Crews of work-class remotely operated vehicles turn valves, recover equipment and carry tools on underwater structures where no diver can go. They need a six-axis hydraulic manipulator arm with a gripper, mounted on the front of the vehicle and steered from the surface.

The pilot must know the position of all six axes. If the vehicle cuts the electrical supply, the arm must hold its load. It works in sea water and is lifted in and out loaded, so its lifting capacity counts in air. The vehicle offers pressure, return and case-drain lines. Crews change tools on deck, and their existing tools must fit.

| Need | Target or limit |
|---|---|
| Yearly volume | 12 |
| Reach, slew axis to closed jaw tips | 2,035 mm |
| Lift at full reach, arm level | 121 kg |
| Mass in air | 150 kg at most |
| Depth | 500 m |
| Slew | ±50° |
| Shoulder | 25° below level to 80° above |
| Elbow | 110° from straight |
| Forearm roll and tool roll | 240° each |
| Wrist bend | ±50° |
| Shoulder speed with full load | 30°/s |
| Jaw opening; grip | 120 mm; 2.5 kN at any opening |
| Handles | 19 mm T-handle, ISO 13628-8 |
| Oil supply | 210 bar, 19 L/min |
| Electrical supply | 24 V, RS-485, IP68 |
| Vehicle mounting | two 12 mm dowels 210 mm apart; M16 pairs 200 mm apart, 35 mm ahead of their line, 35 mm and 100 mm behind it; one M16 pair 106 mm apart, 92 mm ahead |
| Tool face | six M8 and one 8 mm dowel on an 80 mm circle, 45 mm spigot, two oil passages |

**Design reasoning**

**What the load asks of each joint**

The worst case is the arm stretched out level with 121 kg (1,187 N) at the tips. I put the shoulder 120 mm ahead of the slew axis, so the load hangs 1.915 m from it: 2.27 kNm. I allow 92 kg of arm beyond the shoulder, centred 0.92 m out, for another 0.83 kNm. The shoulder needs 3.1 kNm.

With 665 mm from shoulder to elbow, the elbow carries 1,187 N × 1.25 m plus 58 kg at 0.6 m, or 1.83 kNm. The wrist bend carries the load at 0.42 m plus its own weight, about 0.52 kNm. With the wrist bent, the forearm roll sees slightly less.

**Cylinders below, vanes above**

For the shoulder, a cylinder between the cheeks of the upper arm is the simplest choice. A 70 mm bore at 210 bar pushes 81 kN. Its lever is 72 mm with the arm level, 45 mm at 30° below and 33 mm upright. Less friction, that gives 5.2, 3.3 and 2.4 kNm.

The elbow is harder. One cylinder swinging 124° works at cos 62° = 0.47 of its crank radius at both ends. A 50 mm bore with a 22 mm rod pulls 33 kN, so it would need a crank of about 134 mm and a stroke of 237 mm. With 192 mm of caps, piston and eyes it would be 666 mm long extended, as long as the upper arm. I split the travel instead. A rocker turns on the elbow shaft, and one cylinder moves it against the upper arm while a second moves the forearm against it, 62° each. Both are cylinders of 120 mm stroke on 108 mm cranks; collars on their pistons stop them a little sooner at three of the four ends of travel. The worst lever is the upper cylinder's with the arm straight: 66 mm, for 2.2 kNm, or 1.94 after friction.

The slew uses the same cylinder, lying between the base frame's plates on a 66 mm lever.

Both rolls need far more angle than a cylinder gives. A rack and pinion for 750 Nm, with a 25 mm pinion radius, needs a 118 mm stroke, so a housing at least 236 mm long across a 150 mm arm. A double vane doubles the torque but loses over half the angle. A single vane gives 270° within the arm's own diameter. With a 100 mm bore, 60 mm hub and 45 mm width, torque is 21 × 45 × (100² − 60²) / 8 = 756 Nm. I use that actuator for forearm roll and, with closer stops, for wrist bend. The tool roll is smaller: 80 mm bore, 50 mm hub, 40 mm width, 410 Nm.

**Where the valves sit**

Eight functions need eight servo valves. With all of them on the base, eight service hoses would have to pass the shoulder and elbow to reach the wrist. I use two equal packs of four. The base pack feeds slew, shoulder and both elbow cylinders. The forearm pack feeds both rolls, the bend and the gripper from one pressure and one return hose; a third hose brings compensating oil.

At 30°/s with the arm level, the shoulder takes 0.52 rad/s × 72 mm × 3,848 mm² = 8.7 L/min. A size 01 valve passes 7 L/min at 70 bar drop, so that flow needs about 108 bar. The full load uses about 112 bar and friction about 22, which leaves 76 bar, enough for about 25°/s. For 30°/s it needs a larger valve, of at least 8.7 × √(70 / 76) = 8.4 L/min at 70 bar drop before hose and lock-valve losses, and perhaps a larger base manifold.

A lock valve under every servo valve traps the oil. The supply valve is normally closed, so losing 24 V vents the arm to return and the locks hold it. There are no brakes.

**Keeping oil in and sea out**

Bearing rooms and valve covers are filled with oil, and a spring-loaded compensator holds them 0.5 bar above the sea. Their walls therefore don't carry the depth. Seal leakage leaves at 0.7 bar to the case drain, and three relief valves open at 1 bar if that line is blocked. Potted magnetic encoders rated at 60 bar read all six axes. A seventh sensor reads the rocker, so each elbow stage has its own control loop.

**Materials and making**

At twelve arms a year I mill and turn from solid; patterns for castings would serve few pieces. Structure is mostly 6061-T6, anodised. Shafts, pins, rods and rotors are 420 stainless, hardened and ground. The large vane covers and the gripper's body and jaws are grade 2 titanium.

The 50 mm barrels can be aluminium. Their threaded mouths are 5.7 mm thick, and 21 MPa × 26.3 / 5.7 gives 97 MPa, against a yield of 276 MPa. Fatigue at the threads and oil drillings is still to be worked out. The shoulder barrel has only 86 mm between the cheeks, which leaves 4.2 mm at its mouths. That is 189 MPa, and above aluminium's yield in a test at one and a half times pressure, so this barrel is stainless.

The arm's pivots run in PTFE-lined bronze bushes, which can work without grease. The pair at each end of the shoulder cylinder sees 81 kN over 2 × 25 × 15 mm, or 108 MPa against a rated 140. The linings insulate the links from each other, and the wrist's oiled roller bearings are no sure path for current either, so the base frame's anodes can't protect the arm. The slew block, the upper arm, the rocker, the forearm, the wrist's yoke, its bracket and each cylinder therefore have their own zinc anodes. The tool hub and the gripper, beyond the tool roll's bearings, have none.

The upper arm is a box of two 15 mm cheeks and two 18 mm webs. The forearm is two 15 mm plates, 120 mm apart, with the valve pack between them. Dowels that carry shear are reamed with their pieces screwed together.

**Gripper**

Four-bar links keep the jaws parallel, so they hold a plate or a handle squarely at any opening. A 45 mm piston pulls 28 kN on a crosshead. That gives 3.6 kN at the jaws when shut and 5.5 kN wide open, before losses. Each jaw has a cross groove for the T-handle, a lengthwise V and teeth.

**Hoses, assembly and service**

The wrist's six hoses leave through the forearm's far plate, are clamped in a comb, and then loop past the joints. Each hose and lead has slack for every joint it passes. Bus and encoder leads plug into connectors in the pack covers.

Cylinders, valve packs and vane actuators are built and set on the bench. The base frame closes round the slew block and its cylinder. The upper arm and the shoulder cylinder follow, then the rocker, the forearm with its pack, the elbow shaft, the elbow cylinders, the roll and wrist units, the gripper, and last the hoses. For service, the forearm pack comes out from below once the hose guard, its hoses and leads, its screws and the floor plate are off.

**Check against the brief**

- Reach: met. 120 + 665 + 495 + 78 + 267 + 106 + 99 + 214 = 2,044 mm, against 2,035 mm.
- Lift: to be tested first. By calculation the joints carry the load, but the straight elbow has only 6% in hand, before valve and hose losses. The 58 kg beyond it must be summed piece by piece before release; if that uses up the 6%, the upper elbow cylinder needs a larger bore.
- Mass: estimated at 130 kg against 150 kg; to be confirmed by weighing.
- Depth, IP68 and sealing: to be tested.
- Travel: met. Slew ±60°, shoulder −30° to +90°, elbow 124°, both rolls 270°, bend ±60°: all at least 5° beyond the need.
- Shoulder speed: missed with full load, at about 25°/s; the unloaded arm reaches 30°/s. Hose and lock-valve losses are to be tested.
- Jaws: met. 140 mm opening against 120 mm, and about 3.2 kN against 2.5 kN after losses at the weakest point.
- T-handle: fits. I estimate that about 190 Nm on the handle prises the jaws open, less than the tool roll can give. To be tested, against the valve torque that the buyer must name.
- Holding without power: to be tested. The lock valves trap the oil, but the vane joints can creep as oil seeps past their seals. If they sink further than the buyer allows, they need brakes.
- Position of six axes: met. The gripper has no position sensor.
- Supplies: met. The boards take 24 V and RS-485, and the shoulder 8.7 of the 19 L/min.
- Vehicle mounting: met, two dowels and eight M16 as given.
- Tool face: drawn as given. Whether existing tools fit isn't shown: the buyer must say where their oil passages lie and whether they clear a spigot and plug 10 mm high.
- Twelve a year: planned for general machine tools; the hours per arm aren't worked out yet.

Some weak spots stay open. Slew torque falls to 790 Nm at one end, so a fully loaded level arm could stall there if the vehicle heels beyond about 13°. I must ask the buyer how far it heels; more than 13° needs a larger slew cylinder. Reamed pieces stay matched sets. 420 stainless pits in sea water if the anodes are neglected. The tool hub and the gripper's links and pins are of the same steel without anodes, so they can pit in any case: the crew must rinse them with fresh water after each dive and replace pitted ones. Before release, these parts need anodes or a steel that resists pitting.

Two more could hurt the deck crew. Taking the gripper off opens its cylinder, where a lock valve can trap oil at 210 bar: every locked line needs a bleed valve, opened with the arm laid down and the oil supply off. The outside hose loops can snag, and a torn hose drops the arm or its load. The lock valves must therefore move from the packs onto the actuators; their room there is still to be checked, and their weight at the wrist counts against the elbow's 6%. The bleed valves belong between them and the actuators, so both have to be laid out together.

You won't find these changes in the model that follows yet. The bleed valves, the moved lock valves, the pitting protection beyond the tool roll and the summed weight beyond the elbow hold up its release; the larger shoulder valve must be chosen before the base manifold is made.

design.py (build123d, millimetres) builds the pieces and their assembly, and ends with product, the parts list, where each made piece names the folder of its shop programs. Its other words: bodies: what moves as one, the first standing still; joins: how the copies of a body hold; joints: a tree, each at 0 in the pose drawn; loops: pins that close a linkage; cables: drawn only; order: each copy with the way it comes from, and how far; show: about six seconds of the product at work; stands: false if it is held, hung or bolted down; mounted: what a wall, door or bench holds; yearly: how many are made in a year; spec: the ratings, loads, sizes and flows of such a product; drives: what moves each axis; tools: tool points with their payload; tolerances: datums, sizes and fits that matter, by piece. Part 1 of 5:

FILE: design.py
"""Servo-hydraulic underwater manipulator: six axes and a parallel gripper, 210 bar, 2035 mm reach, 121 kg at full reach."""
import math
from collections import defaultdict
from contextlib import contextmanager
from dataclasses import dataclass
from functools import cache

from build123d import *


X, Y, Z = Vector(1, 0, 0), Vector(0, 1, 0), Vector(0, 0, 1)
CUT, KEEP = Mode.SUBTRACT, Mode.INTERSECT


def polar(radius, degrees, centre=(0, 0)):
    return centre[0] + radius * math.cos(math.radians(degrees)), centre[1] + radius * math.sin(math.radians(degrees))


def circle_of(count, diameter, first=0):
    return [polar(diameter / 2, first + 360 * k / count) for k in range(count)]


def grid(us, vs):
    return [(u, v) for u in us for v in vs]


# ---------------------------------------------------------------- skeleton and pose
SHOULDER = (-120, 170)  # x and z of the shoulder axis, from the foot of the yaw axis
UPPER_ARM = 665  # shoulder to elbow
FOREARM_LENGTH = 495  # elbow to the barrel
TUBE_LENGTH, SENSOR_RING_LENGTH = 50, 28
DRUM_AT = 267  # mounting face of the roll actuator to the drum's axis
WRIST_AT = 106  # drum's axis to the mounting face of the wrist actuator
TOOL_FACE = 99  # from there to the tool face
FOREARM_RISE, ROCKER_RISE, ROLL, BEND, TOOL_ROLL, LINK_ANGLE = 21.7, 42, 35, 9, 10, 37

# ---------------------------------------------------------------- fits, threads, screws
RUN, PRESS, SPIGOT_PLAY, LEAD = 0.05, 0.06, 0.04, 0.6  # off a running shaft, on a pressed one, off a spigot; lead-in chamfer
BEARING_FIT = 0.02  # m5 journals, N7 housings
CLOSE_IN = 0.04  # a bush is bored so much wider, and loses it when it is pressed in
PRESSURE, RELIEF = 210, 1  # bar: the supply, and the most that the compensated rooms see
PORT, MAIN_PORT = 11.11, 14.29  # 7/16-20 and 9/16-18 UNF, SAE J1926-1
PORT_SEAT, PORT_SEAT_ANGLE = {PORT: 12.45, MAIN_PORT: 15.7}, 12  # the cone for the stud's O-ring
STUD_LENGTH = {PORT: 9, MAIN_PORT: 10}
PITCH = {3: 0.5, 4: 0.7, 5: 0.8, 6: 1, 8: 1.25, 10: 1.5, 12: 1.75, 16: 1.5, 18: 1.5, 22: 1.5, 24: 1.5, PORT: 1.27, MAIN_PORT: 1.411}
FINE = 1.5  # pitch of caps, glands and lock nuts
CLEARANCE = {3: 3.4, 4: 4.5, 5: 5.5, 6: 6.6, 8: 8.5, 10: 10.5}
CAP_HEAD = {3: 5.5, 4: 7, 5: 8.5, 6: 10, 8: 13, 10: 16}  # ISO 4762
BUTTON_HEAD = {3: 5.7, 4: 7.6, 5: 9.5}  # ISO 7380
PORT_DEPTH, OILWAY, SPOT_FACE, SPOT_DEPTH = {PORT: 11.5, MAIN_PORT: 12.7}, 4, 21, 1.5
FITTING_RISE, FITTING_TAIL, FITTING_TOP, STRAIGHT_TOP, GLAND_TOP, CONNECTOR_TOP = 22, 42, 58, 36, 20, 36
HOSE, MAIN_HOSE, MICROBORE_HOSE, DRAIN_HOSE, LEAD_D, WIRE_D = 9, 14, 6, 6, 5, 2  # outside; the first three are rated 350 bar
CLAMP_HIGH, CLAMP_FOOT, CLAMP_SCREW = 4, 1.6, Pos(0, 10, 0)  # a cable clamp, whose cable runs along x
GUIDE_RING, GUIDE_PLAY = (4, 1.5), 0.3  # width and thickness; it holds the metal beside it clear by so much on the diameter
ANODE_STUD = 9  # a button anode's M6 stud; its thread is left bare

# ---------------------------------------------------------------- base frame and yaw block
BASE_SQUARE, BASE_PLATE, FRAME_GAP, FRAME_END, FRAME_NEAR, FRAME_FAR = 250, 30, 156, 425, -65, 105
TOP_UNDER = BASE_PLATE + FRAME_GAP
TOP_FACE = TOP_UNDER + BASE_PLATE
FRAME_MID = BASE_PLATE + FRAME_GAP / 2
MOUNT_BOLTS, MOUNT_DOWELS = grid((-35, 35, 100), (-100, 100)) + grid((-92,), (-53, 53)), grid((0,), (-105, 105))  # eight M16, two dowels 12
MOUNT_HOLE = [(26, 0), (26, 16.5), (17.5, 16.5), (17.5, BASE_PLATE)]  # ISO 4762 heads lie below the face that the yaw block sweeps
CROSS_WALL = (62, 124, -80, 5)  # from and to in x and y; it takes the yaw bushes' sideways couple
WALL_SCREWS, WALL_DOWELS = grid((73, 93, 113), (-69, -49, -7)), grid((74, 112), (-28,))
SPINE_START, SPINE_Y, SPINE_THICK = CROSS_WALL[1] + 0.5, -10, 30
SPINE_SCREWS, SPINE_DOWELS = grid((150, 320, 400), (SPINE_Y,)), grid((172, 355), (SPINE_Y,))
YAW_PIN, YAW_ANCHOR, YAW_HOOD_CLOCK, HOOD_CLAMP_R = (0, 66), (372, 68), 45, 43
POST_SCREWS, POST_DOWELS = grid((355, 409), (47, 89)), [(406, 68)]
FRAME_SCREWS, FRAME_DOWELS = WALL_SCREWS + SPINE_SCREWS + POST_SCREWS, WALL_DOWELS + SPINE_DOWELS + POST_DOWELS
YAW_SHAFT, YAW_SEAT, TRUNNION_LENGTH, YAW_FLANGE, BLOCK_HALF, YAW_LEVER_HALF = 40, 44, 80, 2, 41, 52
BLOCK_BOTTOM, BLOCK_TOP = BASE_PLATE + YAW_FLANGE + 0.1, TOP_UNDER - YAW_FLANGE - 0.1
YAW_SET_SCREWS, SHOULDER_SET_SCREWS, SHAFT_FLAT, SHOULDER_EAR = (60, 156), (-31, 31), 2, 42
ROD_FLAT = 5  # on the shoulder shaft: the cylinder's rod stays clear of it with the piston on its gland
SHOULDER_PIN = polar(76, 255, SHOULDER)  # lever: 33 with the arm upright, 72 level, 45 at its lowest
BASE_PACK_AT, COMPENSATOR_AT, SUPPLY_VALVE_AT = (235, 70), (230, -15), (312, -41)
SUPPLY_VALVE, SUPPLY_SCREWS = (64, 42, 38), [(-26, 15), (26, -15)]
COMPENSATOR_SCREWS, COMPENSATOR_PORTS, COMPENSATOR_HEIGHT = grid((-38, 38), (-38, 38)), grid((14, -14), (0,)), 150
ANODES, ANODE_SCREWS = grid((172, 360), (FRAME_MID,)), grid((-25, 25), (0,))

# ---------------------------------------------------------------- pins and bushes
PIVOT, PIVOT_SEAT, PIVOT_FLANGE, PIVOT_CAP = 35, 39, 1.9, 44
PIN, PIN_HEAD, PIN_HEAD_HIGH, CAP_THICK, EYE_SEAT, EYE_FLANGE = 25, 30, 5, 6.5, 28, 1.5
EYE_HALF, FORK_HALF, SHORT_GRIP = 19.3, 21, 36  # half widths: a cylinder's eye, the fork round it, the fork's outside
KEEPER_D, KEEPER_AT, KEEPER_THICK, KEEPER_SUNK, KEEPER_SCREWS = 34, 30, 4, 2, grid((-5,), (-8, 8))
LOCK_AT, LOCK_SCREW = 17.5, 5  # a pin in a counterbore is kept from turning by a screw's head in its notch

# ---------------------------------------------------------------- upright, from the elbow
CHEEK_IN, CHEEK_OUT, LINK_R, EDGE = 43, 58, 50, 1.5
ELBOW_ANCHOR, SHOULDER_ANCHOR = (88, -379), (-92, -360)
CHEEK = [(0, 0, LINK_R), (-62, -36, -12), (-92, -74, 8), (-88, -130, 12), (-70, -206, -20), (-72, -292, -22), (*SHOULDER_ANCHOR, 30),
         (-90, -470, -40), (0, -UPPER_ARM, LINK_R), (90, -490, -40), (*ELBOW_ANCHOR, 32), (70, -322, -20)]
WEB_THICK, WEB_LENGTH, WEB_Z, WEBS = 18, 460, -335, [(26, 0), (-17, 5)]  # x and lean of the two webs, which close the cheeks to a box
WEB_SCREWS, WEB_DOWELS, WEB_WINDOWS = (-170, -125, -75, -25, 25, 75, 125, 170), (-147, 0, 147), (-115, 115)  # from a web's middle; the dowels lie under the guard
BROW_X, BROW_THICK, BROW_ENDS, BROW_HOLE = -92, 12, (-134, -72), -103  # the plate across the cheeks' nose
BROW_SCREWS = grid((BROW_X,), (-122, -84))
ANCHOR_SCREWS = grid((47,), (-395, -428))
GUARD_HALF, GUARD_TIP, GUARD_TOP, GUARD_BOTTOM, GUARD_TAPER, GUARD_HIGH, GUARD_RIM = 47, 15, -72, -600, 118, 15, 3
GUARD_HOLES = [(0, -222 - 38 * k) for k in range(7)]
GUARD_SCREWS = GUARD_HOLES[3::3]
GUARD_ROWS = [-213 - 33 * k for k in range(8)]
CHEEK_CLAMPS = grid((42,), (-235, -285))  # for the elbow encoder's lead
ARM_SCREWS, ARM_FOOT, ARM_SUNK, ARM_IN, ARM_OUT = grid((0,), (-88, -110)), -76, 19, 76, 92  # the elbow encoder's arm

# ---------------------------------------------------------------- rocker and forearm, from the elbow
ROCKER_PINS = [polar(108, 44), polar(108, -44)]
ROCKER_SEAT, MAGNET_RING, READ_HEAD_SCREWS = 46, (62, 3), grid((-8, 8), (-50,))  # the rocker's encoder reads a ring on its hub
PLATE_IN, PLATE_OUT = 60, 75
ROD_PIN, ROD_PIN_SUNK = (-408, 70), 5
SKIRT_TOP, SKIRT_BOTTOM, SKIRT_BEVEL = -56, -93, 9
SIDE_PLATE = [(0, 0, LINK_R), (-334, 70, -20), (-394, 88, 8), (-472, 90, 6), (-FOREARM_LENGTH + 6, 68, 6), (-FOREARM_LENGTH + 6, -54, 6),
              (-474, SKIRT_BOTTOM + 4, 4), (-310, SKIRT_BOTTOM + 6, 6), (-240, -70, -20)]
SKIRT_SLOTS, SKIRT_SLOT, SKIRT_SLOT_TOP = [-446 + 28.5 * k for k in range(5)], 6, -62
NOSE_SCREWS, NOSE_DOWELS = grid((-454, -432, -410), (-16, 14)), grid((-476,), (-36, 66))  # under the nameplate, and blind
DOWEL_SLOT = 1  # in each side plate the lower dowel has so much room toward and away from the upper
FLOOR_Z, FLOOR_THICK, FLOOR_ENDS = -41, 12, (-325, -180)
FLOOR_SCREWS = grid((-316, -251, -188), (FLOOR_Z,))
NAMEPLATE_AT, NAMEPLATE, NAMEPLATE_SCREWS = (-370, -1), (206, 60, 2), grid((-93, 93), (-20, 20))
PIVOT_KEEPER_SCREWS, PIVOT_KEEPER_THICK = grid((-70, -42), (0,)), 8
PIVOT_SQUARE, PIVOT_SQUARE_R = 26, 3.2  # on the shaft's end, under its cap
FOREARM_PACK_AT = (-245, -1)
COMB_AT, COMB, COMB_LANES, HOSE_PINCH = (-345, -1), (16, 102, 60), (22.5, 33.5, 11.5), 0.3  # clamps the wrist's hoses to the far plate
COMB_SCREWS, SPACERS, HOSE_GUARD_THICK = grid((0,), (-45, 0, 45)), grid((202,), (-32, 32)), 4  # from the comb
TUBE_D, TUBE_BORE, TUBE_SPIGOT, TUBE_FLANGE, TUBE_SCREWS = 148, 108, 60, 14, circle_of(8, 86, 22.5)

# ---------------------------------------------------------------- cylinders: z runs from the cap's pin toward the rod, the ports face +x
SCREWED_IN, PISTON_LENGTH, PISTON_THREAD, ROD_STUD, EYE_STUD = 15, 24, 21, 22, 22
PISTON_GUIDES = (3, 17)  # where its guide rings start
RAM_SPANNER, GRIP_SPANNER = 36, 28  # between the spanner holes of the pistons
END_ROOM = 0.5  # left between a plain piston and the cap or gland at each end of the stroke
COLLAR_D, COLLAR_BORE = 44, 23  # a stop collar on a piston meets the cap or the gland at the end of its joint's range
STOP_COLLARS = {"yaw": (5, 0), "lower elbow": (0, 6), "upper elbow": (11, 3.5)}  # their lengths on the cap's side and on the rod's
BLOCK_SIDE = 18
CAP_PORT, RAM_ANODE, JUNCTION_PORT = 18, 41.5, 65  # along the barrel


@dataclass(frozen=True)
class Ram:
    bore: float
    rod: float
    outside: float
    thread: float
    seal: float  # bore of the O-ring in each mouth
    rod_thread: float
    neck: float  # the cap's pin to the barrel
    gland: float
    eye: float  # the rod's shoulder to its pin
    closed: float  # pin to pin
    stroke: float
    block: float  # the axis to the top of the port blocks
    port_x: float

    @property
    def length(self):
        return self.stroke + 2 * SCREWED_IN + PISTON_LENGTH + 2 * END_ROOM

    @property
    def relief(self):
        """The floor of the O-ring's room, behind the thread of a cap or gland."""
        return self.seal + 0.6

    @property
    def mouth(self):
        return self.relief + 4

    @property
    def rod_port(self):
        return self.length - SCREWED_IN - 2


RAM = Ram(50, 22, 64, 52, 48, 18, 57, 15, 50, 312, 120, 60, 43)  # yaw and both elbow stages: 41 kN out, 33 kN in
SHOULDER_RAM = Ram(70, 32, 84, 74, 71, 24, 22, 12, 30, 253.5, 132, 65, 53)  # 81 kN out


# ---------------------------------------------------------------- vane actuators: z runs from the mounting face, the abutment stands at +x
@dataclass(frozen=True)
class Vane:
    outside: float
    band: float  # the stator's diameter
    bore: float
    hub: float
    width: float
    cover: float  # mounting face to the chamber
    spigot: float
    seal: tuple  # the covers' O-ring: bore, cord
    bolts: tuple  # count, circle, size
    bearing: tuple  # bore, outside, width
    wall: float  # chamber to the bearing
    boss: float
    depth: float  # chamber to the end of the boss
    nut: tuple  # outside, width
    square: tuple  # across flats, corner radius, from, to
    vane: float  # half its width
    screw: tuple  # size, length, radius of its seat
    drain: tuple  # along the rotor: diameter, distance from the axis

    @property
    def front(self):
        return self.cover + self.width

    @property
    def middle(self):
        return self.cover + self.width / 2

    @property
    def journal(self):
        return self.bearing[0]

    @property
    def pilot(self):
        """The bore of a hub that is pressed on the journal."""
        return self.journal + BEARING_FIT - PRESS

    @property
    def tail(self):
        return self.cover - self.wall - self.bearing[2] - self.nut[1]

    @property
    def slot_floor(self):
        return self.journal / 2 + 0.5

    @property
    def bolt_spots(self):
        return circle_of(*self.bolts[:2])

    @property
    def screw_spots(self):
        row = self.vane - self.screw[0] + 0.5
        return grid((-row, row), (-0.3 * self.width, 0, 0.3 * self.width))

    @property
    def vane_high(self):
        return (self.bore - self.hub) / 2

    @property
    def blade_high(self):
        return self.vane_high - CUSHION_ROOM

    @property
    def shim_at(self):
        return self.front + self.wall + self.bearing[2]


# Torque at 210 bar = 21 x width x (bore^2 - hub^2) / 8
VANE = Vane(150, 156, 100, 60, 45, 37, 142, (106, 2), (10, 125, 10), (45, 75, 20), 15, 90, 45, (65, 10), (35, 6, 133, 158), 15, (6, 25, 38), (10, 12.5))
WRIST_VANE = Vane(112, 112, 80, 50, 40, 21, 108.5, (83, 1.5), (8, 98, 8), (35, 55, 14), 10, 65, 28, (52, 8), (26.5, 3.2, 88.5, 101.5), 13, (5, 20, 30), (8, 10))  # its neck is kept at 112 for the bolt circle
STATOR_SPIGOT, SIDE_GAP, BOLT_SUNK, FLUTE_R, FLUTE_DEPTH = 4, 0.08, 13, 9, 2.2
STATOR_PLAY, TIP_GAP = 0.1, 0.15  # off the stator's spigots; at the tips of vane and abutment, which their blades bridge
COVER_RIM = STATOR_SPIGOT - 0.3  # it stops short of the stator's band, so that a cover bears on the chamber's face alone
VANE_PLAY = 0.08  # off the vane's width, in the rotor's slot
VANE_SWING, BEND_SWING, OVERRUN = 135, 60, 1  # degrees each way of the two rolls and of the bend; the stops stand so much further
VANE_STOPS = [180 + way * (VANE_SWING + OVERRUN) for way in (-1, 1)]  # where the vane's middle stands at each stop, from the abutment
ROOT_RELIEF = 11
DRUM_CHANNEL = 2  # between the drum's stops and its rotor, for the oil
SEAL_LEAD, SEAL_LEAD_ANGLE = 2, 20  # the cone that leads the output hub's O-ring onto the rotor, ISO 3601-2
BLADE, CUSHION, CUSHION_ROOM, ABUTMENT_BLADE = 6, 4.5, 3.8, 4.2  # the abutment's blade is low, so that its root stays solid
END_SEAL, END_WIDTH, END_GROOVE = 1.5, 2.5, 2.6  # a PTFE ring on an O-ring fills a groove in each cover, wholly under the hub's end
SHIM = 0.5  # between the front cone and the hub, peeled to centre the rotor; the lock nut then sets the preload, on the bench, with the bolts drawn up on nuts
STATOR_FLAT, STATOR_PORTS, PORT_BLOCK, PORT_BLOCK_SCREWS = 72, grid((-19, 19), (0,)), (48, 58, 37), [(-10.5, -11), (10.5, 11)]
OUTPUT_FACE, OUTPUT_DISC, OUTPUT_SEAT, ROTOR_SCREWS = 120, 153, 168, grid((-10, 10), (-10, 10))
OUTPUT_D, OUTPUT_FLANGE, OUTPUT_SCREW_SEAT, LIP_SEAL = 60, (100, 128, 142), 160, (15, 8)  # flange: diameter, from, to; seal: over its shaft, width
OUTPUT_SCREWS, OUTPUT_DOWELS = circle_of(8, 82, 22.5), circle_of(4, 82)
SENSOR_PORTS, SENSOR_GLAND = (54, 126, 162), 90  # on the far side
YOKE_HALF, YOKE_FRONT, YOKE_PLATE, YOKE_R = 55, 178, 26.5, 73
DRUM_CLOCK, YOKE_PORTS, YOKE_PORT_Z = 123, (-6, 102), -13.5
DRUM_ROTOR_CLOCK = 90
DRUM_STOPS = [180 + DRUM_ROTOR_CLOCK - DRUM_CLOCK + way * (BEND_SWING + OVERRUN) for way in (-1, 1)]
BRACKET_HALF, BRACKET_BACK, BRACKET_FOOT, WRIST_BOLT_SUNK, BRACKET_PORTS = 57, 80, 178, 15, (45, 90, 0)
WRIST_CLOCK, WRIST_PORTS, WRIST_PORT_Z, WRIST_FLANGE = 67.5, (-22.5, 22.5), -6, 9
SLEEVE_D, SLEEVE_FROM, SLEEVE_SCREW_Z, SLEEVE_SCREWS = 122, 45, 51, [67.5 + 45 * k for k in range(6)]
STATOR_DOWELS = [polar(WRIST_VANE.bolts[1] / 2, a) for a in (67.5, 157.5, -157.5, -67.5)]  # they take the wrist stator's side load of 55 kN
HUB_FROM, HUB_PORT_Z, HUB_PORTS, HUB_SPIGOT, PLUG_HEAD, PLUG_STUD = 71, 84, (-30, 90), 3, 7, (16, 20)
PLUG_GROOVE, BACK_UP = (2.1, 4.9), (1.6, 1)  # the O-ring's room in the plug's head; wall and width of the back-up ring behind it
TOOL_SCREWS, TOOL_DOWEL, TOOL_OILWAY_R, TOOL_SEAL = circle_of(6, 80), [polar(40, 210)], 36, (50, 1.5)

# ---------------------------------------------------------------- encoders
ENCODER, ENCODER_HIGH, ENCODER_ROOM, ENCODER_SCREWS = 36, 6, 7, grid((0,), (-13, 13))
MAGNET, MAGNET_HOLDER = (8, 3), (20, 10)  # the holder is not magnetic, and keeps the shaft's steel 6 away
HOOD_D, HOOD_HIGH, HOOD_SCREWS = 70, 16, circle_of(3, 58, 60)
DRUM_HOOD_D, DRUM_HOOD_HIGH, DRUM_HOOD_ROOM, DRUM_HOOD_SCREWS, DRUM_HOOD_CLOCK = 62, 34, 26, circle_of(3, 52, 60), 100
STALK = YOKE_PLATE + DRUM_HOOD_ROOM - ENCODER_ROOM + VANE.tail

# ---------------------------------------------------------------- gripper: z runs from the tool face, the jaws open along x
RING_D, RING_SEAT, CLAMP_RING, RED_RING, BODY_FLANGE, BODY_BOSS, BODY_FRONT = 128, 116, 7, 8, 25, 92, 59
GRIP_BORE, GRIP_ROD, GRIP_STUD, GRIP_PISTON, GRIP_INLETS = 45, 18, 16, 13, (10, 44)  # pulls 28 kN, for 3.6 kN (shut) to 5.5 kN (wide open) at the jaws before losses
INNER_PIVOT, LINK_STAGGER, LINK_LENGTH = (36, 76), (18, -19), 70
OUTER_PIVOT = (INNER_PIVOT[0] + LINK_STAGGER[0], INNER_PIVOT[1] + LINK_STAGGER[1])
LEVER, LEVER_PHASE, DRIVE_LINK, CROSSHEAD_PIN, CROSSHEAD_HALF, CROSSHEAD_HIGH = 20, 15, 28, 21, 12.6, 20  # wide open, the links are 27 degrees short of dead centre
LUG_HALF, LINK_THICK, DRIVE_THICK, OUTER_HALF, OUTER_R, SIDE_PLAY = 21, 7, 8, 12.8, 11, 0.2
JAW_FACE, JAW_BACK, JAW_TIP, JAW_HALF, JAW_OPENING = 32, 13, 68, 28, 140
JAW_PIN, JAW_BUSH, DRIVE_PIN, DRIVE_R = 10, (12, 8), 12, 9.5
HANDLE_AT, HANDLE_GROOVE, HANDLE_DEPTH = 24, 19.5, 7  # across each jaw, for the 19 mm T-handle of ISO 13628-8
STEM_R, STEM_DEPTH, TOOTH, TEETH = 8.5, 4, 1.5, [first + 3.5 * k for first in (-13, 39) for k in range(8)]  # a V along each jaw, and teeth across it
LINKS_OUT, DRIVES_OUT = LUG_HALF + SIDE_PLAY + LINK_THICK, CROSSHEAD_HALF + SIDE_PLAY + DRIVE_THICK
CLIP_GROOVE, CLIP_D, CLIP_THICK = 8, 16, 1  # DIN 6799

# ---------------------------------------------------------------- valve pack: z = 0 is the valves' face
PACK, MANIFOLD_THICK, PACK_ROOM, PACK_HIGH, GASKET = (180, 66), 32, (166, 57, 10.5), 78, 1
STATIONS, VALVE_PORT_R, VALVE_SCREWS = (-51, -17, 17, 51), 6.1, grid((-11.9, 11.9), (-13.1, 13.1))  # ISO 10372 size 01
GALLERIES, MAIN_PORTS = grid((-10.5, 10.5), (-19,)), grid((-12.7, 12.7), (-19,))  # pressure, return
SERVICE_ROW, CROSS_WAY = 22.5, -10  # two rows of ports, so that a socket spanner goes over each
SERVICE_PORTS = [(x + side * VALVE_PORT_R, side * SERVICE_ROW) for x in STATIONS for side in (-1, 1)]
PACK_SCREWS, COVER_SCREWS, STANDOFFS = grid((-78, 78), (-26, 26)), grid((-84.5, 84.5), (-27.5, 27.5)), grid((-74, 74), (-21, 21))
COVER_PORTS = [(-11.5, 68), (-11.5, 45), (11.5, 45), (11.5, 68), (0, 25)]  # in each end; at 1 bar their studs seal with a washer on the flat face
LOCK_HIGH, VALVE_HIGH, VALVE_FOOT, BOARD_Z, BOARD = 16, 30, 4, 55, (156, 50, 1.6)
BOARD_SLOT_Y, COIL_SOCKET_Y, BUS_SOCKET_X, BUS_SOCKET_Y, BOARD_NOTCH = 6, 20, 63, (-15, -5, 5, 15), (70, 15)


def link_angle(opening):
    return math.degrees(math.asin((opening / 2 + JAW_FACE - INNER_PIVOT[0]) / LINK_LENGTH))


def lever_end(angle):
    return polar(LEVER, 180 + LEVER_PHASE - angle, INNER_PIVOT)


def crosshead_z(angle):
    x, z = lever_end(angle)
    return z + math.sqrt(DRIVE_LINK ** 2 - (x - CROSSHEAD_PIN) ** 2)


GRIP_REACH = round(crosshead_z(link_angle(0)) - HUB_SPIGOT - PLUG_HEAD - 0.5, 1)  # the piston's back to the crosshead's pins
GRIP_BORE_END = round(crosshead_z(link_angle(JAW_OPENING)) - GRIP_REACH + GRIP_PISTON + 0.05, 1)  # stops the piston with the jaws wide open


# ================================================================ sketches and features
def outline(corners):
    """A face, anticlockwise through sharp corners (x, y) and round arcs (centre x, centre y, radius); a hollow arc has a negative radius."""
    rounds = [(Vector(c[0], c[1]), c[2] if len(c) > 2 else 0) for c in corners]
    straights = []
    for (a, ra), (b, rb) in zip(rounds, rounds[1:] + rounds[:1]):
        way = (b - a).normalized().rotate(Axis.Z, math.degrees(math.asin((ra - rb) / (b - a).length)))
        out = Vector(way.Y, -way.X)
        straights.append((a + out * ra, b + out * rb, way))
    with BuildSketch(mode=Mode.PRIVATE) as sketch:
        with BuildLine():
            for (start, end, way), (onward, _, _) in zip(straights, straights[1:] + straights[:1]):
                Line(start, end)
                if (onward - end).length > 1e-6:
                    TangentArc(end, onward, tangent=way)
        make_face()
    return sketch.sketch


def oblong(u0, u1, v0, v1, r=0):
    return outline([(u1 - r, v0 + r, r), (u1 - r, v1 - r, r), (u0 + r, v1 - r, r), (u0 + r, v0 + r, r)])


def centred(length, width, r=0, at=(0, 0)):
    return oblong(at[0] - length / 2, at[0] + length / 2, at[1] - width / 2, at[1] + width / 2, r)


def slot(a, b, width):
    return outline([(*a, width / 2), (*b, width / 2)])


def discs(diameter, spots=((0, 0),)):
    with BuildSketch(mode=Mode.PRIVATE) as sketch:
        with Locations(*spots):
            Circle(diameter / 2)
    return sketch.sketch


def hexagon(across_flats, at=(0, 0)):
    return outline([polar(across_flats / math.sqrt(3), 60 * k + 30, at) for k in range(6)])


def along_x(sketch, start, end, mode=Mode.ADD):
    """Extrudes a sketch drawn in (y, z)."""
    extrude(Plane.YZ.offset(start) * sketch, end - start, dir=X, mode=mode)


def along_y(sketch, start, end, mode=Mode.ADD):
    """Extrudes a sketch drawn in (x, z)."""
    extrude(Plane.XZ.offset(-start) * sketch, end - start, dir=Y, mode=mode)


def along_z(sketch, start, end, mode=Mode.ADD):
    extrude(Plane.XY.offset(start) * sketch, end - start, dir=Z, mode=mode)


def half_section(profile):
    """(radius, z) round a turned piece, from its corners (diameter, z) or (diameter, z, chamfer)."""
    corners, points = [Vector(c[0] / 2, c[1]) for c in profile], []
    for k, corner in enumerate(corners):
        neighbours = corners[k - 1], corners[(k + 1) % len(corners)]
        points += [corner + (n - corner).normalized() * profile[k][2] for n in neighbours] if len(profile[k]) > 2 else [corner]
    return [(p.X, p.Y) for p in points]


def turned(profile, mode=Mode.ADD):
    return revolve(Plane.XZ * outline(half_section(profile)), Axis.Z, mode=mode)


def groove(diameter, bottom, start, end):
    return [(diameter, start), (bottom, start), (bottom, end), (diameter, end)]


def ring(bore, outside, length, lead=LEAD):
    return [(bore, 0, lead), (outside, 0, lead), (outside, length, lead), (bore, length, lead)]


def on(normal, level, spots, at=(0, 0)):
    """Places on the face that looks along normal and lies at that coordinate; spots are in the other two coordinates."""
    axis = [abs(v) for v in normal].index(1)
    return [Plane((*flat[:axis], level, *flat[axis:]), x_dir=Y if axis == 0 else X, z_dir=normal).location
            for flat in ((u + at[0], v + at[1]) for u, v in spots)]


def around(radius, z, angles):
    """Places on a round face: their z points outward, their x along the axis."""
    return [Rot(0, 0, a) * Plane((radius, 0, z), x_dir=Z, z_dir=X).location for a in angles]


def bore(places, steps):
    """Cuts a stepped hole of (diameter, depth) under each place."""
    cutter = turned([(0, -steps[-1][1]), *[(d, -depth) for d, depth in reversed(steps)], (0, -steps[0][1])], Mode.PRIVATE)
    add([place * cutter for place in places], mode=CUT)


def hole(places, d, depth):
    bore(places, [(d, 0), (d, depth)])


def seat(places, d, depth, through=False):
    """A fitted hole with its lead-in."""
    bore(places, [(d + 2 * LEAD, 0), (d, LEAD), *([(d, depth - LEAD), (d + 2 * LEAD, depth)] if through else [(d, depth)])])


def tap_drill(d):
    return round((d - PITCH[d]) * 10 + 0.01) / 10


def thread_steps(d, depth, start=0):
    return [(d, start), (d, depth), (tap_drill(d), depth), (tap_drill(d), depth + round(2 * PITCH[d], 1))]


def tapped(places, d, depth):
    bore(places, thread_steps(d, depth))


def counterbored(places, d, through, sunk):
    bore(places, [(CAP_HEAD[d] + 1, 0), (CAP_HEAD[d] + 1, sunk), (CLEARANCE[d], sunk), (CLEARANCE[d], through)])


def port_steps(d):
    """SAE J1926-1: the O-ring's cone, the thread and its core."""
    cone = (PORT_SEAT[d] - d) / 2 / math.tan(math.radians(PORT_SEAT_ANGLE))
    return [(PORT_SEAT[d], 0), *thread_steps(d, PORT_DEPTH[d], cone)]


def port(places, depth, way=OILWAY, spot_faced=False):
    """A 7/16-20 port and the drilling behind it."""
    steps = port_steps(PORT)
    bore(places, [*([(SPOT_FACE, -2 * SPOT_DEPTH), (SPOT_FACE, 0)] if spot_faced else []), *steps, (way, steps[-1][1]), (way, depth)])


def face_groove(seal, level, way):
    """For an O-ring (bore, cord) in the face at that level; way points into the piece."""
    bore_d, cord = seal
    along_z(discs(bore_d + 2.8 * cord) - discs(bore_d), level, level + way * 0.75 * cord, CUT)


def anode_thread(places):
    tapped(places, 6, ANODE_STUD + 1)


def lock_screw_seat(head, depth):
    """Beside a pin whose head lies so deep in a counterbore."""
    extrude(head * slot((0, 0), (LOCK_AT, 0), 12), depth, dir=head.z_axis.direction, mode=CUT)
    tapped([head * Pos(LOCK_AT, 0, 0)], LOCK_SCREW, 11)


def plugged_oilway(places, depth):
    steps = thread_steps(6, 7)
    bore(places, [*steps, (OILWAY, steps[-1][1]), (OILWAY, depth)])


def rim(part, axis, end):
    return part.faces().sort_by(axis)[end].outer_wire().edges()


CENTRE = [(0, 0)]
YAW_CLAMP = Rot(0, 0, YAW_HOOD_CLOCK) * Pos(HOOD_CLAMP_R, 0, TOP_FACE)
SHOULDER_CLAMP = on(Y, CHEEK_OUT, [(HOOD_CLAMP_R, -UPPER_ARM)])[0]
ELBOW_CLAMPS = [place * Rot(0, 0, 90) for place in on(Y, CHEEK_OUT, CHEEK_CLAMPS)]
# Where the pins' heads seat; x points to the keeper or the lock screw
POST_HEAD, LEVER_HEAD = (Pos(*at, FRAME_MID + SHORT_GRIP) * Rot(0, 0, turn) for at, turn in ((YAW_ANCHOR, 90), (YAW_PIN, -90)))
CRANK_HEAD = on(-Y, -SHORT_GRIP, [SHOULDER_PIN])[0]
ANCHOR_HEADS = [on(Y, CHEEK_OUT, [at])[0] * Rot(0, 0, turn) for at, turn in ((SHOULDER_ANCHOR, 40), (ELBOW_ANCHOR, 200))]
BUTTON_ANODES = {"yaw block": on(-Y, -BLOCK_HALF, [(0, 58)]), "upright": on(Y, CHEEK_OUT, [(-30, -480)]), "rocker": on(Y, -FORK_HALF, [(70, 0)]),
                 "forearm": on(Y, PLATE_OUT, [(-105, 0)]), "yoke": on(Y, YOKE_HALF, [(52, 165.5)]), "wrist": on(Y, BRACKET_HALF, [(78, 140)])}


# ================================================================ base
def make_base_plate():
    """Round in front, where the shoulder's cylinder dips past it."""
    half = BASE_SQUARE / 2
    with BuildPart() as part:
        along_z(outline([(0, 0, half), (half - 15, 15 - half, 15), (half + 20, FRAME_NEAR - 20, -20), (FRAME_END - 15, FRAME_NEAR + 15, 15),
                         (FRAME_END - 10, FRAME_FAR - 10, 10), (half + 50, FRAME_FAR + 30, -30), (half - 10, half - 15, 15)]), 0, BASE_PLATE)
        chamfer(rim(part, Axis.Z, -1), EDGE)
        bore(on(Z, BASE_PLATE, MOUNT_BOLTS), MOUNT_HOLE)
        hole(on(Z, BASE_PLATE, [YAW_PIN, YAW_ANCHOR]), PIN_HEAD + 4, BASE_PLATE)  # the pins' caps go in through these
        seat(on(Z, BASE_PLATE, MOUNT_DOWELS + FRAME_DOWELS), 12, BASE_PLATE, True)
        seat(on(Z, BASE_PLATE, CENTRE), YAW_SEAT, BASE_PLATE)
        counterbored(on(-Z, 0, FRAME_SCREWS), 10, BASE_PLATE, 11)
    return part.part


def make_top_plate():
    x, y = BASE_PACK_AT
    with BuildPart() as part:
        along_z(outline([(0, 0, LINK_R), *[(end, CROSS_WALL[2] + 10, 10) for end in CROSS_WALL[:2]], (FRAME_END - 15, FRAME_NEAR + 15, 15), (FRAME_END - 10, FRAME_FAR - 10, 10),
                         (140, FRAME_FAR - 30, 30)]), TOP_UNDER, TOP_FACE)
        chamfer(rim(part, Axis.Z, -1), EDGE)
        along_z(oblong(x - 69, x + 69, y - SERVICE_ROW - 13, FRAME_FAR + 20, 9), TOP_UNDER, TOP_FACE, CUT)  # the hose ends stand free in this notch
        seat(on(-Z, TOP_UNDER, CENTRE), YAW_SEAT, BASE_PLATE)
        seat(on(-Z, TOP_UNDER, FRAME_DOWELS), 12, BASE_PLATE)
        counterbored(on(Z, TOP_FACE, FRAME_SCREWS), 10, BASE_PLATE, 11)
        counterbored(on(-Z, TOP_UNDER, PACK_SCREWS, BASE_PACK_AT), 6, BASE_PLATE, 22)
        tapped(on(Z, TOP_FACE, COMPENSATOR_SCREWS, COMPENSATOR_AT), 6, 12)
        tapped(on(Z, TOP_FACE, SUPPLY_SCREWS, SUPPLY_VALVE_AT), 6, 14)
        tapped([Rot(0, 0, YAW_HOOD_CLOCK) * p for p in on(Z, TOP_FACE, HOOD_SCREWS)] + [YAW_CLAMP * CLAMP_SCREW], 4, 10)
        hole(on(Z, TOP_FACE, [YAW_ANCHOR]), PIN_HEAD + 2, BASE_PLATE)  # the yaw cylinder's pin is drawn through this
    return part.part


def make_spine():
    near = SPINE_Y - SPINE_THICK / 2
    with BuildPart() as part:
        along_y(oblong(SPINE_START, FRAME_END - 5, BASE_PLATE, TOP_UNDER), near, near + SPINE_THICK)
        along_y(centred(80, 70, 20, (262, FRAME_MID)), near, near + SPINE_THICK, CUT)
        for normal, level in ((Z, TOP_UNDER), (-Z, BASE_PLATE)):
            tapped(on(normal, level, SPINE_SCREWS), 10, 20)
            seat(on(normal, level, SPINE_DOWELS), 12, 20)
        tapped([p for at in ANODES for p in on(-Y, near, ANODE_SCREWS, at)], 6, 12)
    return part.part


def make_cross_wall():
    with BuildPart() as part:
        along_z(oblong(*CROSS_WALL), BASE_PLATE, TOP_UNDER)
        for normal, level in ((Z, TOP_UNDER), (-Z, BASE_PLATE)):
            tapped(on(normal, level, WALL_SCREWS), 10, 20)
            seat(on(normal, level, WALL_DOWELS), 12, 20)
    return part.part


def make_anchor_post():
    x, y = YAW_ANCHOR
    with BuildPart() as part:
        along_z(oblong(x - 27, FRAME_END - 5, y - 30, y + 30), BASE_PLATE, TOP_UNDER)
        along_z(oblong(x - 30, x + 28, y - 35, y + 35), FRAME_MID - FORK_HALF, FRAME_MID + FORK_HALF, CUT)
        seat(on(Z, FRAME_MID + SHORT_GRIP, [YAW_ANCHOR]), PIN, 2 * SHORT_GRIP)
        for normal, level in ((Z, TOP_UNDER), (-Z, BASE_PLATE)):
            hole(on(normal, level, [YAW_ANCHOR]), PIN_HEAD + 4, FRAME_GAP / 2 - SHORT_GRIP)
            tapped(on(normal, level, POST_SCREWS), 10, 20)
            seat(on(normal, level, POST_DOWELS), 12, 20)
        lock_screw_seat(POST_HEAD, FRAME_GAP / 2 - SHORT_GRIP)
    return part.part


def make_yaw_block():
    with BuildPart() as part:
        along_y(outline([(BLOCK_HALF, BLOCK_BOTTOM), (BLOCK_HALF, BLOCK_TOP), (-62, BLOCK_TOP + 20, -20), (*SHOULDER, SHOULDER_EAR), (*SHOULDER_PIN, 28),
                         (-80, BLOCK_BOTTOM + 20, 20)]), -BLOCK_HALF, BLOCK_HALF)
        fillet(part.edges().filter_by(Axis.Z).group_by(Axis.X)[-1], 5)
        along_z(slot((0, 0), YAW_PIN, 50), FRAME_MID - YAW_LEVER_HALF, FRAME_MID + YAW_LEVER_HALF)  # the yaw lever
        along_y(oblong(-30, 60, FRAME_MID - FORK_HALF, FRAME_MID + FORK_HALF), 0, 100, CUT)
        along_y(oblong(-40, 60, FRAME_MID - 27, FRAME_MID + 27, 10.5), -BLOCK_HALF, BLOCK_HALF + 3, CUT)
        along_z(oblong(-200, -92, -FORK_HALF, FORK_HALF, 10.5), 0, 250, CUT)
        seat(on(Z, BLOCK_TOP, CENTRE), YAW_SHAFT, BLOCK_TOP - BLOCK_BOTTOM)
        bore(on(-Z, BLOCK_BOTTOM, CENTRE), [(YAW_SHAFT + 2, 0), (YAW_SHAFT + 2, 8), (YAW_SHAFT, 8)])  # the boring head runs out here
        seat(on(Z, FRAME_MID + SHORT_GRIP, [YAW_PIN]), PIN, 2 * SHORT_GRIP)
        hole(on(Z, FRAME_MID + YAW_LEVER_HALF, [YAW_PIN]) + on(-Z, FRAME_MID - YAW_LEVER_HALF, [YAW_PIN]), PIN_HEAD + 2, YAW_LEVER_HALF - SHORT_GRIP)
        seat(on(-Y, -BLOCK_HALF, [SHOULDER]), PIVOT, 2 * BLOCK_HALF)
        seat(on(-Y, -SHORT_GRIP, [SHOULDER_PIN]), PIN, 2 * SHORT_GRIP)
        hole(on(-Y, -BLOCK_HALF, [SHOULDER_PIN]) + on(Y, BLOCK_HALF, [SHOULDER_PIN]), PIN_HEAD + 2, BLOCK_HALF - SHORT_GRIP)
        hole(on(X, BLOCK_HALF, grid((0,), YAW_SET_SCREWS)), 10, 25)
        hole(on(Z, SHOULDER[1] + SHOULDER_EAR, grid(SHOULDER[:1], SHOULDER_SET_SCREWS)), 8, 28)
        lock_screw_seat(LEVER_HEAD, YAW_LEVER_HALF - SHORT_GRIP)
        lock_screw_seat(CRANK_HEAD, BLOCK_HALF - SHORT_GRIP)
        anode_thread(BUTTON_ANODES["yaw block"])
    return part.part


# ================================================================ shafts, pins and bushes
def pocket(size, end, way):
    d, depth = size
    return [(d, end, 0.4), (d, end + way * depth), (0, end + way * depth)]


def shaft_profile(d, length):
    return [(0, 0), (d - RUN, 0, 1), (d - RUN, length, 1), *pocket(MAGNET_HOLDER, length, -1)]


def bush_profile(d, outside, length, flange_d, flange):
    """z = 0 is the back of the flange."""
    inside, end = d + CLOSE_IN, length - flange
    return [(inside, -flange, 0.4), (flange_d, -flange, 0.3), (flange_d, 0), (outside + PRESS, 0), (outside + PRESS, end, LEAD), (inside, end, 0.3)]


def pin_profile(half):
    return [(0, -2 * half - 0.2), (PIN - RUN, -2 * half - 0.2, 1), (PIN - RUN, 0), (PIN_HEAD, 0), (PIN_HEAD, PIN_HEAD_HIGH, 1), (0, PIN_HEAD_HIGH)]


def cap_profile(d):
    return [(8.5, 0), (d, 0, 0.3), (d, CAP_THICK, 1), (18, CAP_THICK), (8.5, CAP_THICK - 4.75)]  # for ISO 10642 M8


YAW_TRUNNION = shaft_profile(YAW_SHAFT, TRUNNION_LENGTH)
SHOULDER_SHAFT_PROFILE = shaft_profile(PIVOT, 2 * CHEEK_OUT + 0.5)
ELBOW_SHAFT_PROFILE = shaft_profile(PIVOT, 2 * PLATE_OUT + PIVOT_KEEPER_THICK + 1)
HUB_HALF = CHEEK_IN - PIVOT_FLANGE - 0.1
ROCKER_HUB = [(PIVOT_SEAT, -HUB_HALF, LEAD), (ROCKER_SEAT + PRESS, -HUB_HALF, LEAD), *groove(ROCKER_SEAT + PRESS, 54, -FORK_HALF, FORK_HALF),
              (ROCKER_SEAT + PRESS, HUB_HALF, LEAD), (PIVOT_SEAT, HUB_HALF, LEAD)]


def make_turned(profile):
    """A piece that comes off the lathe finished."""
    with BuildPart() as part:
        turned(profile)
    return part.part


def make_yaw_trunnion():
    with BuildPart() as part:
        turned(YAW_TRUNNION)
        along_x(centred(YAW_SHAFT, 14, at=(0, YAW_SET_SCREWS[1] - TOP_FACE + TRUNNION_LENGTH)), YAW_SHAFT / 2 - SHAFT_FLAT, YAW_SHAFT, CUT)
    return part.part


def make_shoulder_shaft():
    with BuildPart() as part:
        turned(SHOULDER_SHAFT_PROFILE)
        for y in SHOULDER_SET_SCREWS:
            along_x(centred(PIVOT, 12, at=(0, y + CHEEK_OUT + 0.5)), PIVOT / 2 - SHAFT_FLAT, PIVOT, CUT)
        along_y(centred(PIVOT, 20, at=(0, CHEEK_OUT + 0.5)), -PIVOT, ROD_FLAT - PIVOT / 2, CUT)  # the cylinder's rod passes here
        tapped(on(-Z, 0, CENTRE), 8, 16)
    return part.part


def make_elbow_shaft():
    with BuildPart() as part:
        turned(ELBOW_SHAFT_PROFILE)
        along_z(discs(PIVOT_CAP) - centred(PIVOT_SQUARE - SPIGOT_PLAY, PIVOT_SQUARE - SPIGOT_PLAY, PIVOT_SQUARE_R), 0, PIVOT_KEEPER_THICK, CUT)
        tapped(on(-Z, 0, CENTRE), 8, 16)
    return part.part


def make_link_pin(half, keeper_d=KEEPER_D, keeper_at=KEEPER_AT):
    with BuildPart() as part:
        turned(pin_profile(half))
        along_z(discs(keeper_d + 0.4, [(keeper_at, 0)]), 0, PIN_HEAD_HIGH, CUT)  # the keeper's edge lies in this notch
        tapped(on(-Z, -2 * half - 0.2, CENTRE), 8, 16)
        tapped(on(Z, PIN_HEAD_HIGH, CENTRE), 5, 8)  # for a puller
    return part.part


def make_pin_keeper():
    with BuildPart() as part:
        along_z(discs(KEEPER_D), 0, KEEPER_THICK)
        hole(on(Z, KEEPER_THICK, KEEPER_SCREWS), CLEARANCE[4], KEEPER_THICK)
    return part.part


def make_pivot_keeper():
    with BuildPart() as part:
        along_z(outline([(-79, 0, 13), (-8, -26, 6), (2.6, -26, -4.5), (0, 0, PIVOT_CAP / 2 - 0.5), (2.6, 26, -4.5), (-8, 26, 6)]), 0, PIVOT_KEEPER_THICK)
        chamfer(rim(part, Axis.Z, -1), 1)
        along_z(centred(PIVOT_SQUARE, PIVOT_SQUARE, PIVOT_SQUARE_R), 0, PIVOT_KEEPER_THICK, CUT)
        along_z(outline([(*PIVOT_KEEPER_SCREWS[0], 8.5), (*PIVOT_KEEPER_SCREWS[1], 12)]), PIVOT_KEEPER_THICK - KEEPER_SUNK, PIVOT_KEEPER_THICK, CUT)
        hole(on(Z, PIVOT_KEEPER_THICK, PIVOT_KEEPER_SCREWS), CLEARANCE[6], PIVOT_KEEPER_THICK)
    return part.part


# ================================================================ upright
def on_webs(offsets):
    return [polar(offset, 90 + lean, (x, WEB_Z)) for x, lean in WEBS for offset in offsets]


def make_cheek(side):
    """side: -1 near, +1 far."""
    out, inner, outer, thick = Y * side, side * CHEEK_IN, side * CHEEK_OUT, CHEEK_OUT - CHEEK_IN
    with BuildPart() as part:
        along_y(outline(CHEEK), inner, outer)
        chamfer(rim(part, Axis.Y, 0 if side < 0 else -1), EDGE)
        seat(on(out, outer, [(0, 0), (0, -UPPER_ARM)]), PIVOT_SEAT, thick, True)
        seat(on(out, outer, [ELBOW_ANCHOR, SHOULDER_ANCHOR]), PIN, thick, True)
        counterbored(on(out, outer, on_webs(WEB_SCREWS) + ANCHOR_SCREWS), 8, thick, 8.5)
        counterbored(on(out, outer, BROW_SCREWS), 4, thick, 5)
        seat(on(-out, inner, on_webs(WEB_DOWELS)), 10, thick)
        if side < 0:
            tapped(on(out, outer, GUARD_SCREWS), 6, 11.5)
        else:
            tapped(on(out, outer, ARM_SCREWS), 6, 11.5)
            tapped(on(out, outer, HOOD_SCREWS, (0, -UPPER_ARM)) + [clamp * CLAMP_SCREW for clamp in (SHOULDER_CLAMP, *ELBOW_CLAMPS)], 4, 10)
            tapped([head * Pos(KEEPER_AT + u, v) for head in ANCHOR_HEADS for u, v in KEEPER_SCREWS], 4, 10)
            tapped(on(-out, inner, READ_HEAD_SCREWS), 3, 8)
            anode_thread(BUTTON_ANODES["upright"])
    return part.part


def make_web():
    with BuildPart() as part:
        along_x(centred(2 * CHEEK_IN, WEB_LENGTH), -WEB_THICK / 2, WEB_THICK / 2)
        for z in WEB_WINDOWS:  # for the cables
            along_x(slot((0, z - 15), (0, z + 15), 30), -WEB_THICK, WEB_THICK, CUT)
        for side in (-1, 1):
            tapped(on(Y * side, side * CHEEK_IN, grid((0,), WEB_SCREWS)), 8, 17)
            seat(on(Y * side, side * CHEEK_IN, grid((0,), WEB_DOWELS)), 10, 16)
    return part.part


def make_brow_plate():
    with BuildPart() as part:
        along_x(oblong(-CHEEK_IN, CHEEK_IN, *BROW_ENDS), BROW_X - BROW_THICK / 2, BROW_X + BROW_THICK / 2)
        hole(on(-X, BROW_X - BROW_THICK / 2, [(0, BROW_HOLE)]), 20, BROW_THICK)  # passes the bus cable's plug
        for side in (-1, 1):
            tapped(on(Y * side, side * CHEEK_IN, BROW_SCREWS), 4, 12)
    return part.part


def make_anchor_block():
    back = WEBS[0][0] + WEB_THICK / 2
    with BuildPart() as part:
        along_y(outline([(*ELBOW_ANCHOR, 29), (back + 10, -368, 10), (back + 10, -432, 10)]), -CHEEK_IN, CHEEK_IN)
        along_x(oblong(-FORK_HALF, FORK_HALF, ELBOW_ANCHOR[1] - 30, 0), 0, 150, CUT)
        seat(on(-Y, -CHEEK_IN, [ELBOW_ANCHOR]), PIN, 2 * CHEEK_IN)
        for side in (-1, 1):
            tapped(on(Y * side, side * CHEEK_IN, ANCHOR_SCREWS), 8, 16)
    return part.part

def make_guard():
    """Drawn flat: its y runs up the upright."""
    edge = [(GUARD_TIP, GUARD_BOTTOM), (GUARD_HALF, GUARD_BOTTOM + GUARD_TAPER), (GUARD_HALF, GUARD_TOP - GUARD_TAPER), (GUARD_TIP, GUARD_TOP)]
    slope = (GUARD_HIGH - GUARD_RIM) / (GUARD_HALF - GUARD_TIP)
    with BuildPart() as part:
        along_z(outline(edge + [(-x, y) for x, y in reversed(edge)]), 0, GUARD_HIGH)
        for side in (-1, 1):
            for a, b in zip(edge, edge[1:]):
                way = (Vector(b) - Vector(a)).normalized()
                split(bisect_by=Plane((side * a[0], a[1], GUARD_RIM), z_dir=(side * way.Y * slope, -way.X * slope, 1)), keep=Keep.BOTTOM)
        ovals = [slot((side * 30, y - 2), (side * 30, y + 2), 12) for side in (-1, 1) for y in GUARD_ROWS]
        slits = [slot((side * 41.5, y + 13), (side * 35, y + 19), 4.5) for side in (-1, 1) for y in GUARD_ROWS]
        along_z(Sketch() + ovals + slits, 0, GUARD_HIGH, CUT)
        hole(on(Z, GUARD_HIGH, [p for p in GUARD_HOLES if p not in GUARD_SCREWS]), 14, GUARD_HIGH)
        bore(on(Z, GUARD_HIGH, GUARD_SCREWS), [(14, 0), (14, 9), (CLEARANCE[6], 9), (CLEARANCE[6], GUARD_HIGH)])
    return part.part


def make_encoder_arm():
    with BuildPart() as part:
        along_y(outline([(0, 0, 26), (*ARM_SCREWS[1], 13)]), CHEEK_OUT, ARM_OUT)
        along_y(oblong(-30, 30, ARM_FOOT, 30), CHEEK_OUT, ARM_IN, CUT)
        hole(on(-Y, ARM_IN, CENTRE), ENCODER + 2, ENCODER_ROOM)
        along_y(oblong(0, 30, -3.5, 3.5), ARM_IN, ARM_IN + ENCODER_ROOM, CUT)
        tapped(on(-Y, ARM_IN + ENCODER_ROOM, ENCODER_SCREWS), 3, 5)
        counterbored(on(Y, ARM_OUT, ARM_SCREWS), 6, ARM_OUT - CHEEK_OUT, ARM_SUNK)
    return part.part


# ================================================================ rocker and forearm
def keeper_places(pins, normal, level):
    """Each rocker pin's keeper lies toward the other pin."""
    return [Plane((x, level, z), x_dir=Z * -math.copysign(1, z), z_dir=normal).location * Pos(KEEPER_AT, 0, 0) for x, z in pins]


def make_rocker_plate():
    half = [(37, -51, -11), (56, -85, 8), (66, -95, 8), (91, -97, 6), (99, -89, 6)]
    with BuildPart() as part:
        along_y(outline([(0, 0, 36), *half, *[(x, -z, r) for x, z, r in reversed(half)]]), -SHORT_GRIP, -FORK_HALF)
        chamfer(rim(part, Axis.Y, 0), EDGE)
        seat(on(-Y, -SHORT_GRIP, CENTRE), ROCKER_SEAT, SHORT_GRIP - FORK_HALF, True)
        seat(on(-Y, -SHORT_GRIP, ROCKER_PINS), PIN, SHORT_GRIP - FORK_HALF, True)
        keepers = keeper_places(ROCKER_PINS, -Y, -SHORT_GRIP)
        hole(keepers, KEEPER_D + 3, KEEPER_SUNK)
        hole([k * Pos(*p) for k in keepers for p in KEEPER_SCREWS], 4, SHORT_GRIP - FORK_HALF)
        anode_thread(BUTTON_ANODES["rocker"])
    return part.part


ROD_KEEPER = Plane((ROD_PIN[0] - KEEPER_AT, ROD_PIN_SUNK - PLATE_OUT, ROD_PIN[1]), x_dir=-X, z_dir=-Y).location


def make_side_plate(side):
    out, inner, outer, thick = Y * side, side * PLATE_IN, side * PLATE_OUT, PLATE_OUT - PLATE_IN
    (dowel_x, dowel_z), upper_dowel = NOSE_DOWELS
    with BuildPart() as part:
        along_y(outline(SIDE_PLATE), inner, outer)
        chamfer(rim(part, Axis.Y, 0 if side < 0 else -1), EDGE)
        split(bisect_by=Plane((0, outer, SKIRT_TOP), z_dir=(0, side * (SKIRT_TOP - SKIRT_BOTTOM), -SKIRT_BEVEL)), keep=Keep.BOTTOM)
        along_y(Sketch() + [slot((x, SKIRT_SLOT_TOP - SKIRT_SLOT / 2), (x, SKIRT_BOTTOM - 5), SKIRT_SLOT) for x in SKIRT_SLOTS], inner, outer, CUT)
        along_y(slot(ROD_PIN, (ROD_PIN[0] - KEEPER_AT - 4, ROD_PIN[1]), KEEPER_D + 2), outer - side * ROD_PIN_SUNK, outer, CUT)
        seat(on(out, outer, CENTRE), PIVOT, thick, True)
        seat(on(out, outer - side * ROD_PIN_SUNK, [ROD_PIN]), PIN, thick - ROD_PIN_SUNK, True)
        counterbored(on(out, outer, NOSE_SCREWS), 8, thick, 8.5)
        seat(on(-out, inner, [upper_dowel]), 10, 9)
        along_y(slot((dowel_x, dowel_z - DOWEL_SLOT), (dowel_x, dowel_z + DOWEL_SLOT), 10), inner, inner + side * 9, CUT)
        counterbored(on(out, outer, FLOOR_SCREWS), 5, thick, 6)
        if side < 0:
            tapped(on(out, outer, PIVOT_KEEPER_SCREWS), 6, 11.5)
            tapped(on(out, outer, NAMEPLATE_SCREWS, NAMEPLATE_AT), 3, 8)
            tapped([ROD_KEEPER * Pos(*p) for p in KEEPER_SCREWS], 4, 7)
        else:  # the valve pack's ports look through the far plate
            hole(on(out, outer, SERVICE_PORTS, FOREARM_PACK_AT), 22, thick)
            along_y(centred(PACK[0], 76, 9, FOREARM_PACK_AT), outer - 2, outer, CUT)
            counterbored(on(out, outer, PACK_SCREWS, FOREARM_PACK_AT), 6, thick, 7)
            tapped(on(out, outer, COMB_SCREWS + SPACERS, COMB_AT), 5, 12.3)
            anode_thread(BUTTON_ANODES["forearm"])
    return part.part


def make_nose():
    """The forearm's front bulkhead, with the fork for the upper cylinder's rod."""
    front = -FOREARM_LENGTH
    with BuildPart() as part:
        along_y(outline([(front, -54), (-470, -48, 6), (-450, -40, -11), (-403, -23, 6), (-386, 26, -11), (-386, 52, 8), (-386, 76, 8), (-396, 87, 8),
                         (-472, 89, 6), (front + 6, 67, 6)]), -PLATE_IN, PLATE_IN)
        along_z(oblong(ROD_PIN[0] - 44, -350, -FORK_HALF, FORK_HALF, 10.5), 0, 100, CUT)
        seat(on(-Y, -PLATE_IN, [ROD_PIN]), PIN, 2 * PLATE_IN)
        seat(on(-X, front, CENTRE), TUBE_SPIGOT, 5)
        hole(on(-X, front, [(0, 12)]), 16, 50)  # lets the barrel tube flood and drain
        tapped(on(-X, front, TUBE_SCREWS), 10, 19)
        for side in (-1, 1):
            tapped(on(Y * side, side * PLATE_IN, NOSE_SCREWS), 8, 17)
            seat(on(Y * side, side * PLATE_IN, NOSE_DOWELS), 10, 16)
    return part.part


def make_floor():
    with BuildPart() as part:
        along_z(oblong(*FLOOR_ENDS, -PLATE_IN, PLATE_IN), FLOOR_Z - FLOOR_THICK / 2, FLOOR_Z + FLOOR_THICK / 2)
        hole(on(Z, FLOOR_Z + FLOOR_THICK / 2, grid((-285, -220), (0,))), 20, FLOOR_THICK)
        for side in (-1, 1):
            tapped(on(Y * side, side * PLATE_IN, FLOOR_SCREWS), 5, 13)
    return part.part


def make_hose_comb():
    thick, width, high = COMB
    with BuildPart() as part:
        along_z(centred(thick, width), 0, high)
        along_x(Sketch() + [slot((side * y, high + HOSE_PINCH - HOSE / 2), (side * y, high + HOSE), HOSE) for y in COMB_LANES for side in (-1, 1)], -thick, thick, CUT)
        hole(on(Z, high, COMB_SCREWS), CLEARANCE[5], high)
    return part.part


def make_hose_guard():
    """Covers the hose ends, and is the comb's cap."""
    with BuildPart() as part:
        along_z(outline([(*spot, COMB[0] / 2) for spot in (COMB_SCREWS[0], *SPACERS, COMB_SCREWS[-1])]), 0, HOSE_GUARD_THICK)
        hole(on(Z, HOSE_GUARD_THICK, COMB_SCREWS + SPACERS), CLEARANCE[5], HOSE_GUARD_THICK)
    return part.part


def make_nameplate():
    length, width, thick = NAMEPLATE
    with BuildPart() as part:
        along_z(centred(length, width, 12), 0, thick)
        hole(on(Z, thick, NAMEPLATE_SCREWS), CLEARANCE[3], thick)
    return part.part


# ================================================================ cylinders
def barrel_profile(ram):
    lead = min(ram.bore + 2, ram.thread - FINE)  # the cone into the bore starts no wider than the thread's core
    mouth = [(ram.mouth, 0, 0.4), (ram.mouth, 4), (ram.thread, 4), (ram.thread, SCREWED_IN), (ram.thread + 0.4, SCREWED_IN),
             (ram.thread + 0.4, SCREWED_IN + 5), (lead, SCREWED_IN + 5), (ram.bore, SCREWED_IN + 6)]
    return [(ram.outside, 0), (ram.outside, ram.length), *[(c[0], ram.length - c[1], *c[2:]) for c in mouth], *reversed(mouth)]


def stud(ram, shoulder, way):
    """The threaded end of a cap or gland, from its shoulder; the O-ring lies in the thread's relief."""
    return [(ram.relief, shoulder), (ram.relief, shoulder + way * 3.6), (ram.thread, shoulder + way * 3.6), (ram.thread, shoulder + way * SCREWED_IN, 1)]


SHOULDER_CAP_HALF, SHOULDER_CAP_END = CHEEK_IN - EYE_FLANGE - 0.2, 18


def end_cap_profile(ram):
    body = [(52, -26), (52, ram.neck - 13), (ram.outside, ram.neck - 13, 2)] if ram is RAM else [(92, -27), (92, SHOULDER_CAP_END - 1), (ram.outside, SHOULDER_CAP_END - 1)]
    return [(0, body[0][1]), *body, (ram.outside, ram.neck, 0.4), *stud(ram, ram.neck, 1), (0, ram.neck + SCREWED_IN)]


def gland_profile(ram):
    return [(ram.rod, -SCREWED_IN, 1), *reversed(stud(ram, 0, -1)), (ram.outside, 0, 0.4), (ram.outside, ram.gland - 5, 1), (ram.outside - 16, ram.gland - 5),
            (ram.outside - 16, ram.gland, 1), (ram.rod, ram.gland, 0.4), *groove(ram.rod, ram.rod + 6, ram.gland - 2, ram.gland - 6), *groove(ram.rod, ram.rod + 6, -1, -5)]


def guide_groove(d, bore_d, start):
    return groove(d, bore_d - 2 * GUIDE_RING[1], start, start + GUIDE_RING[0])
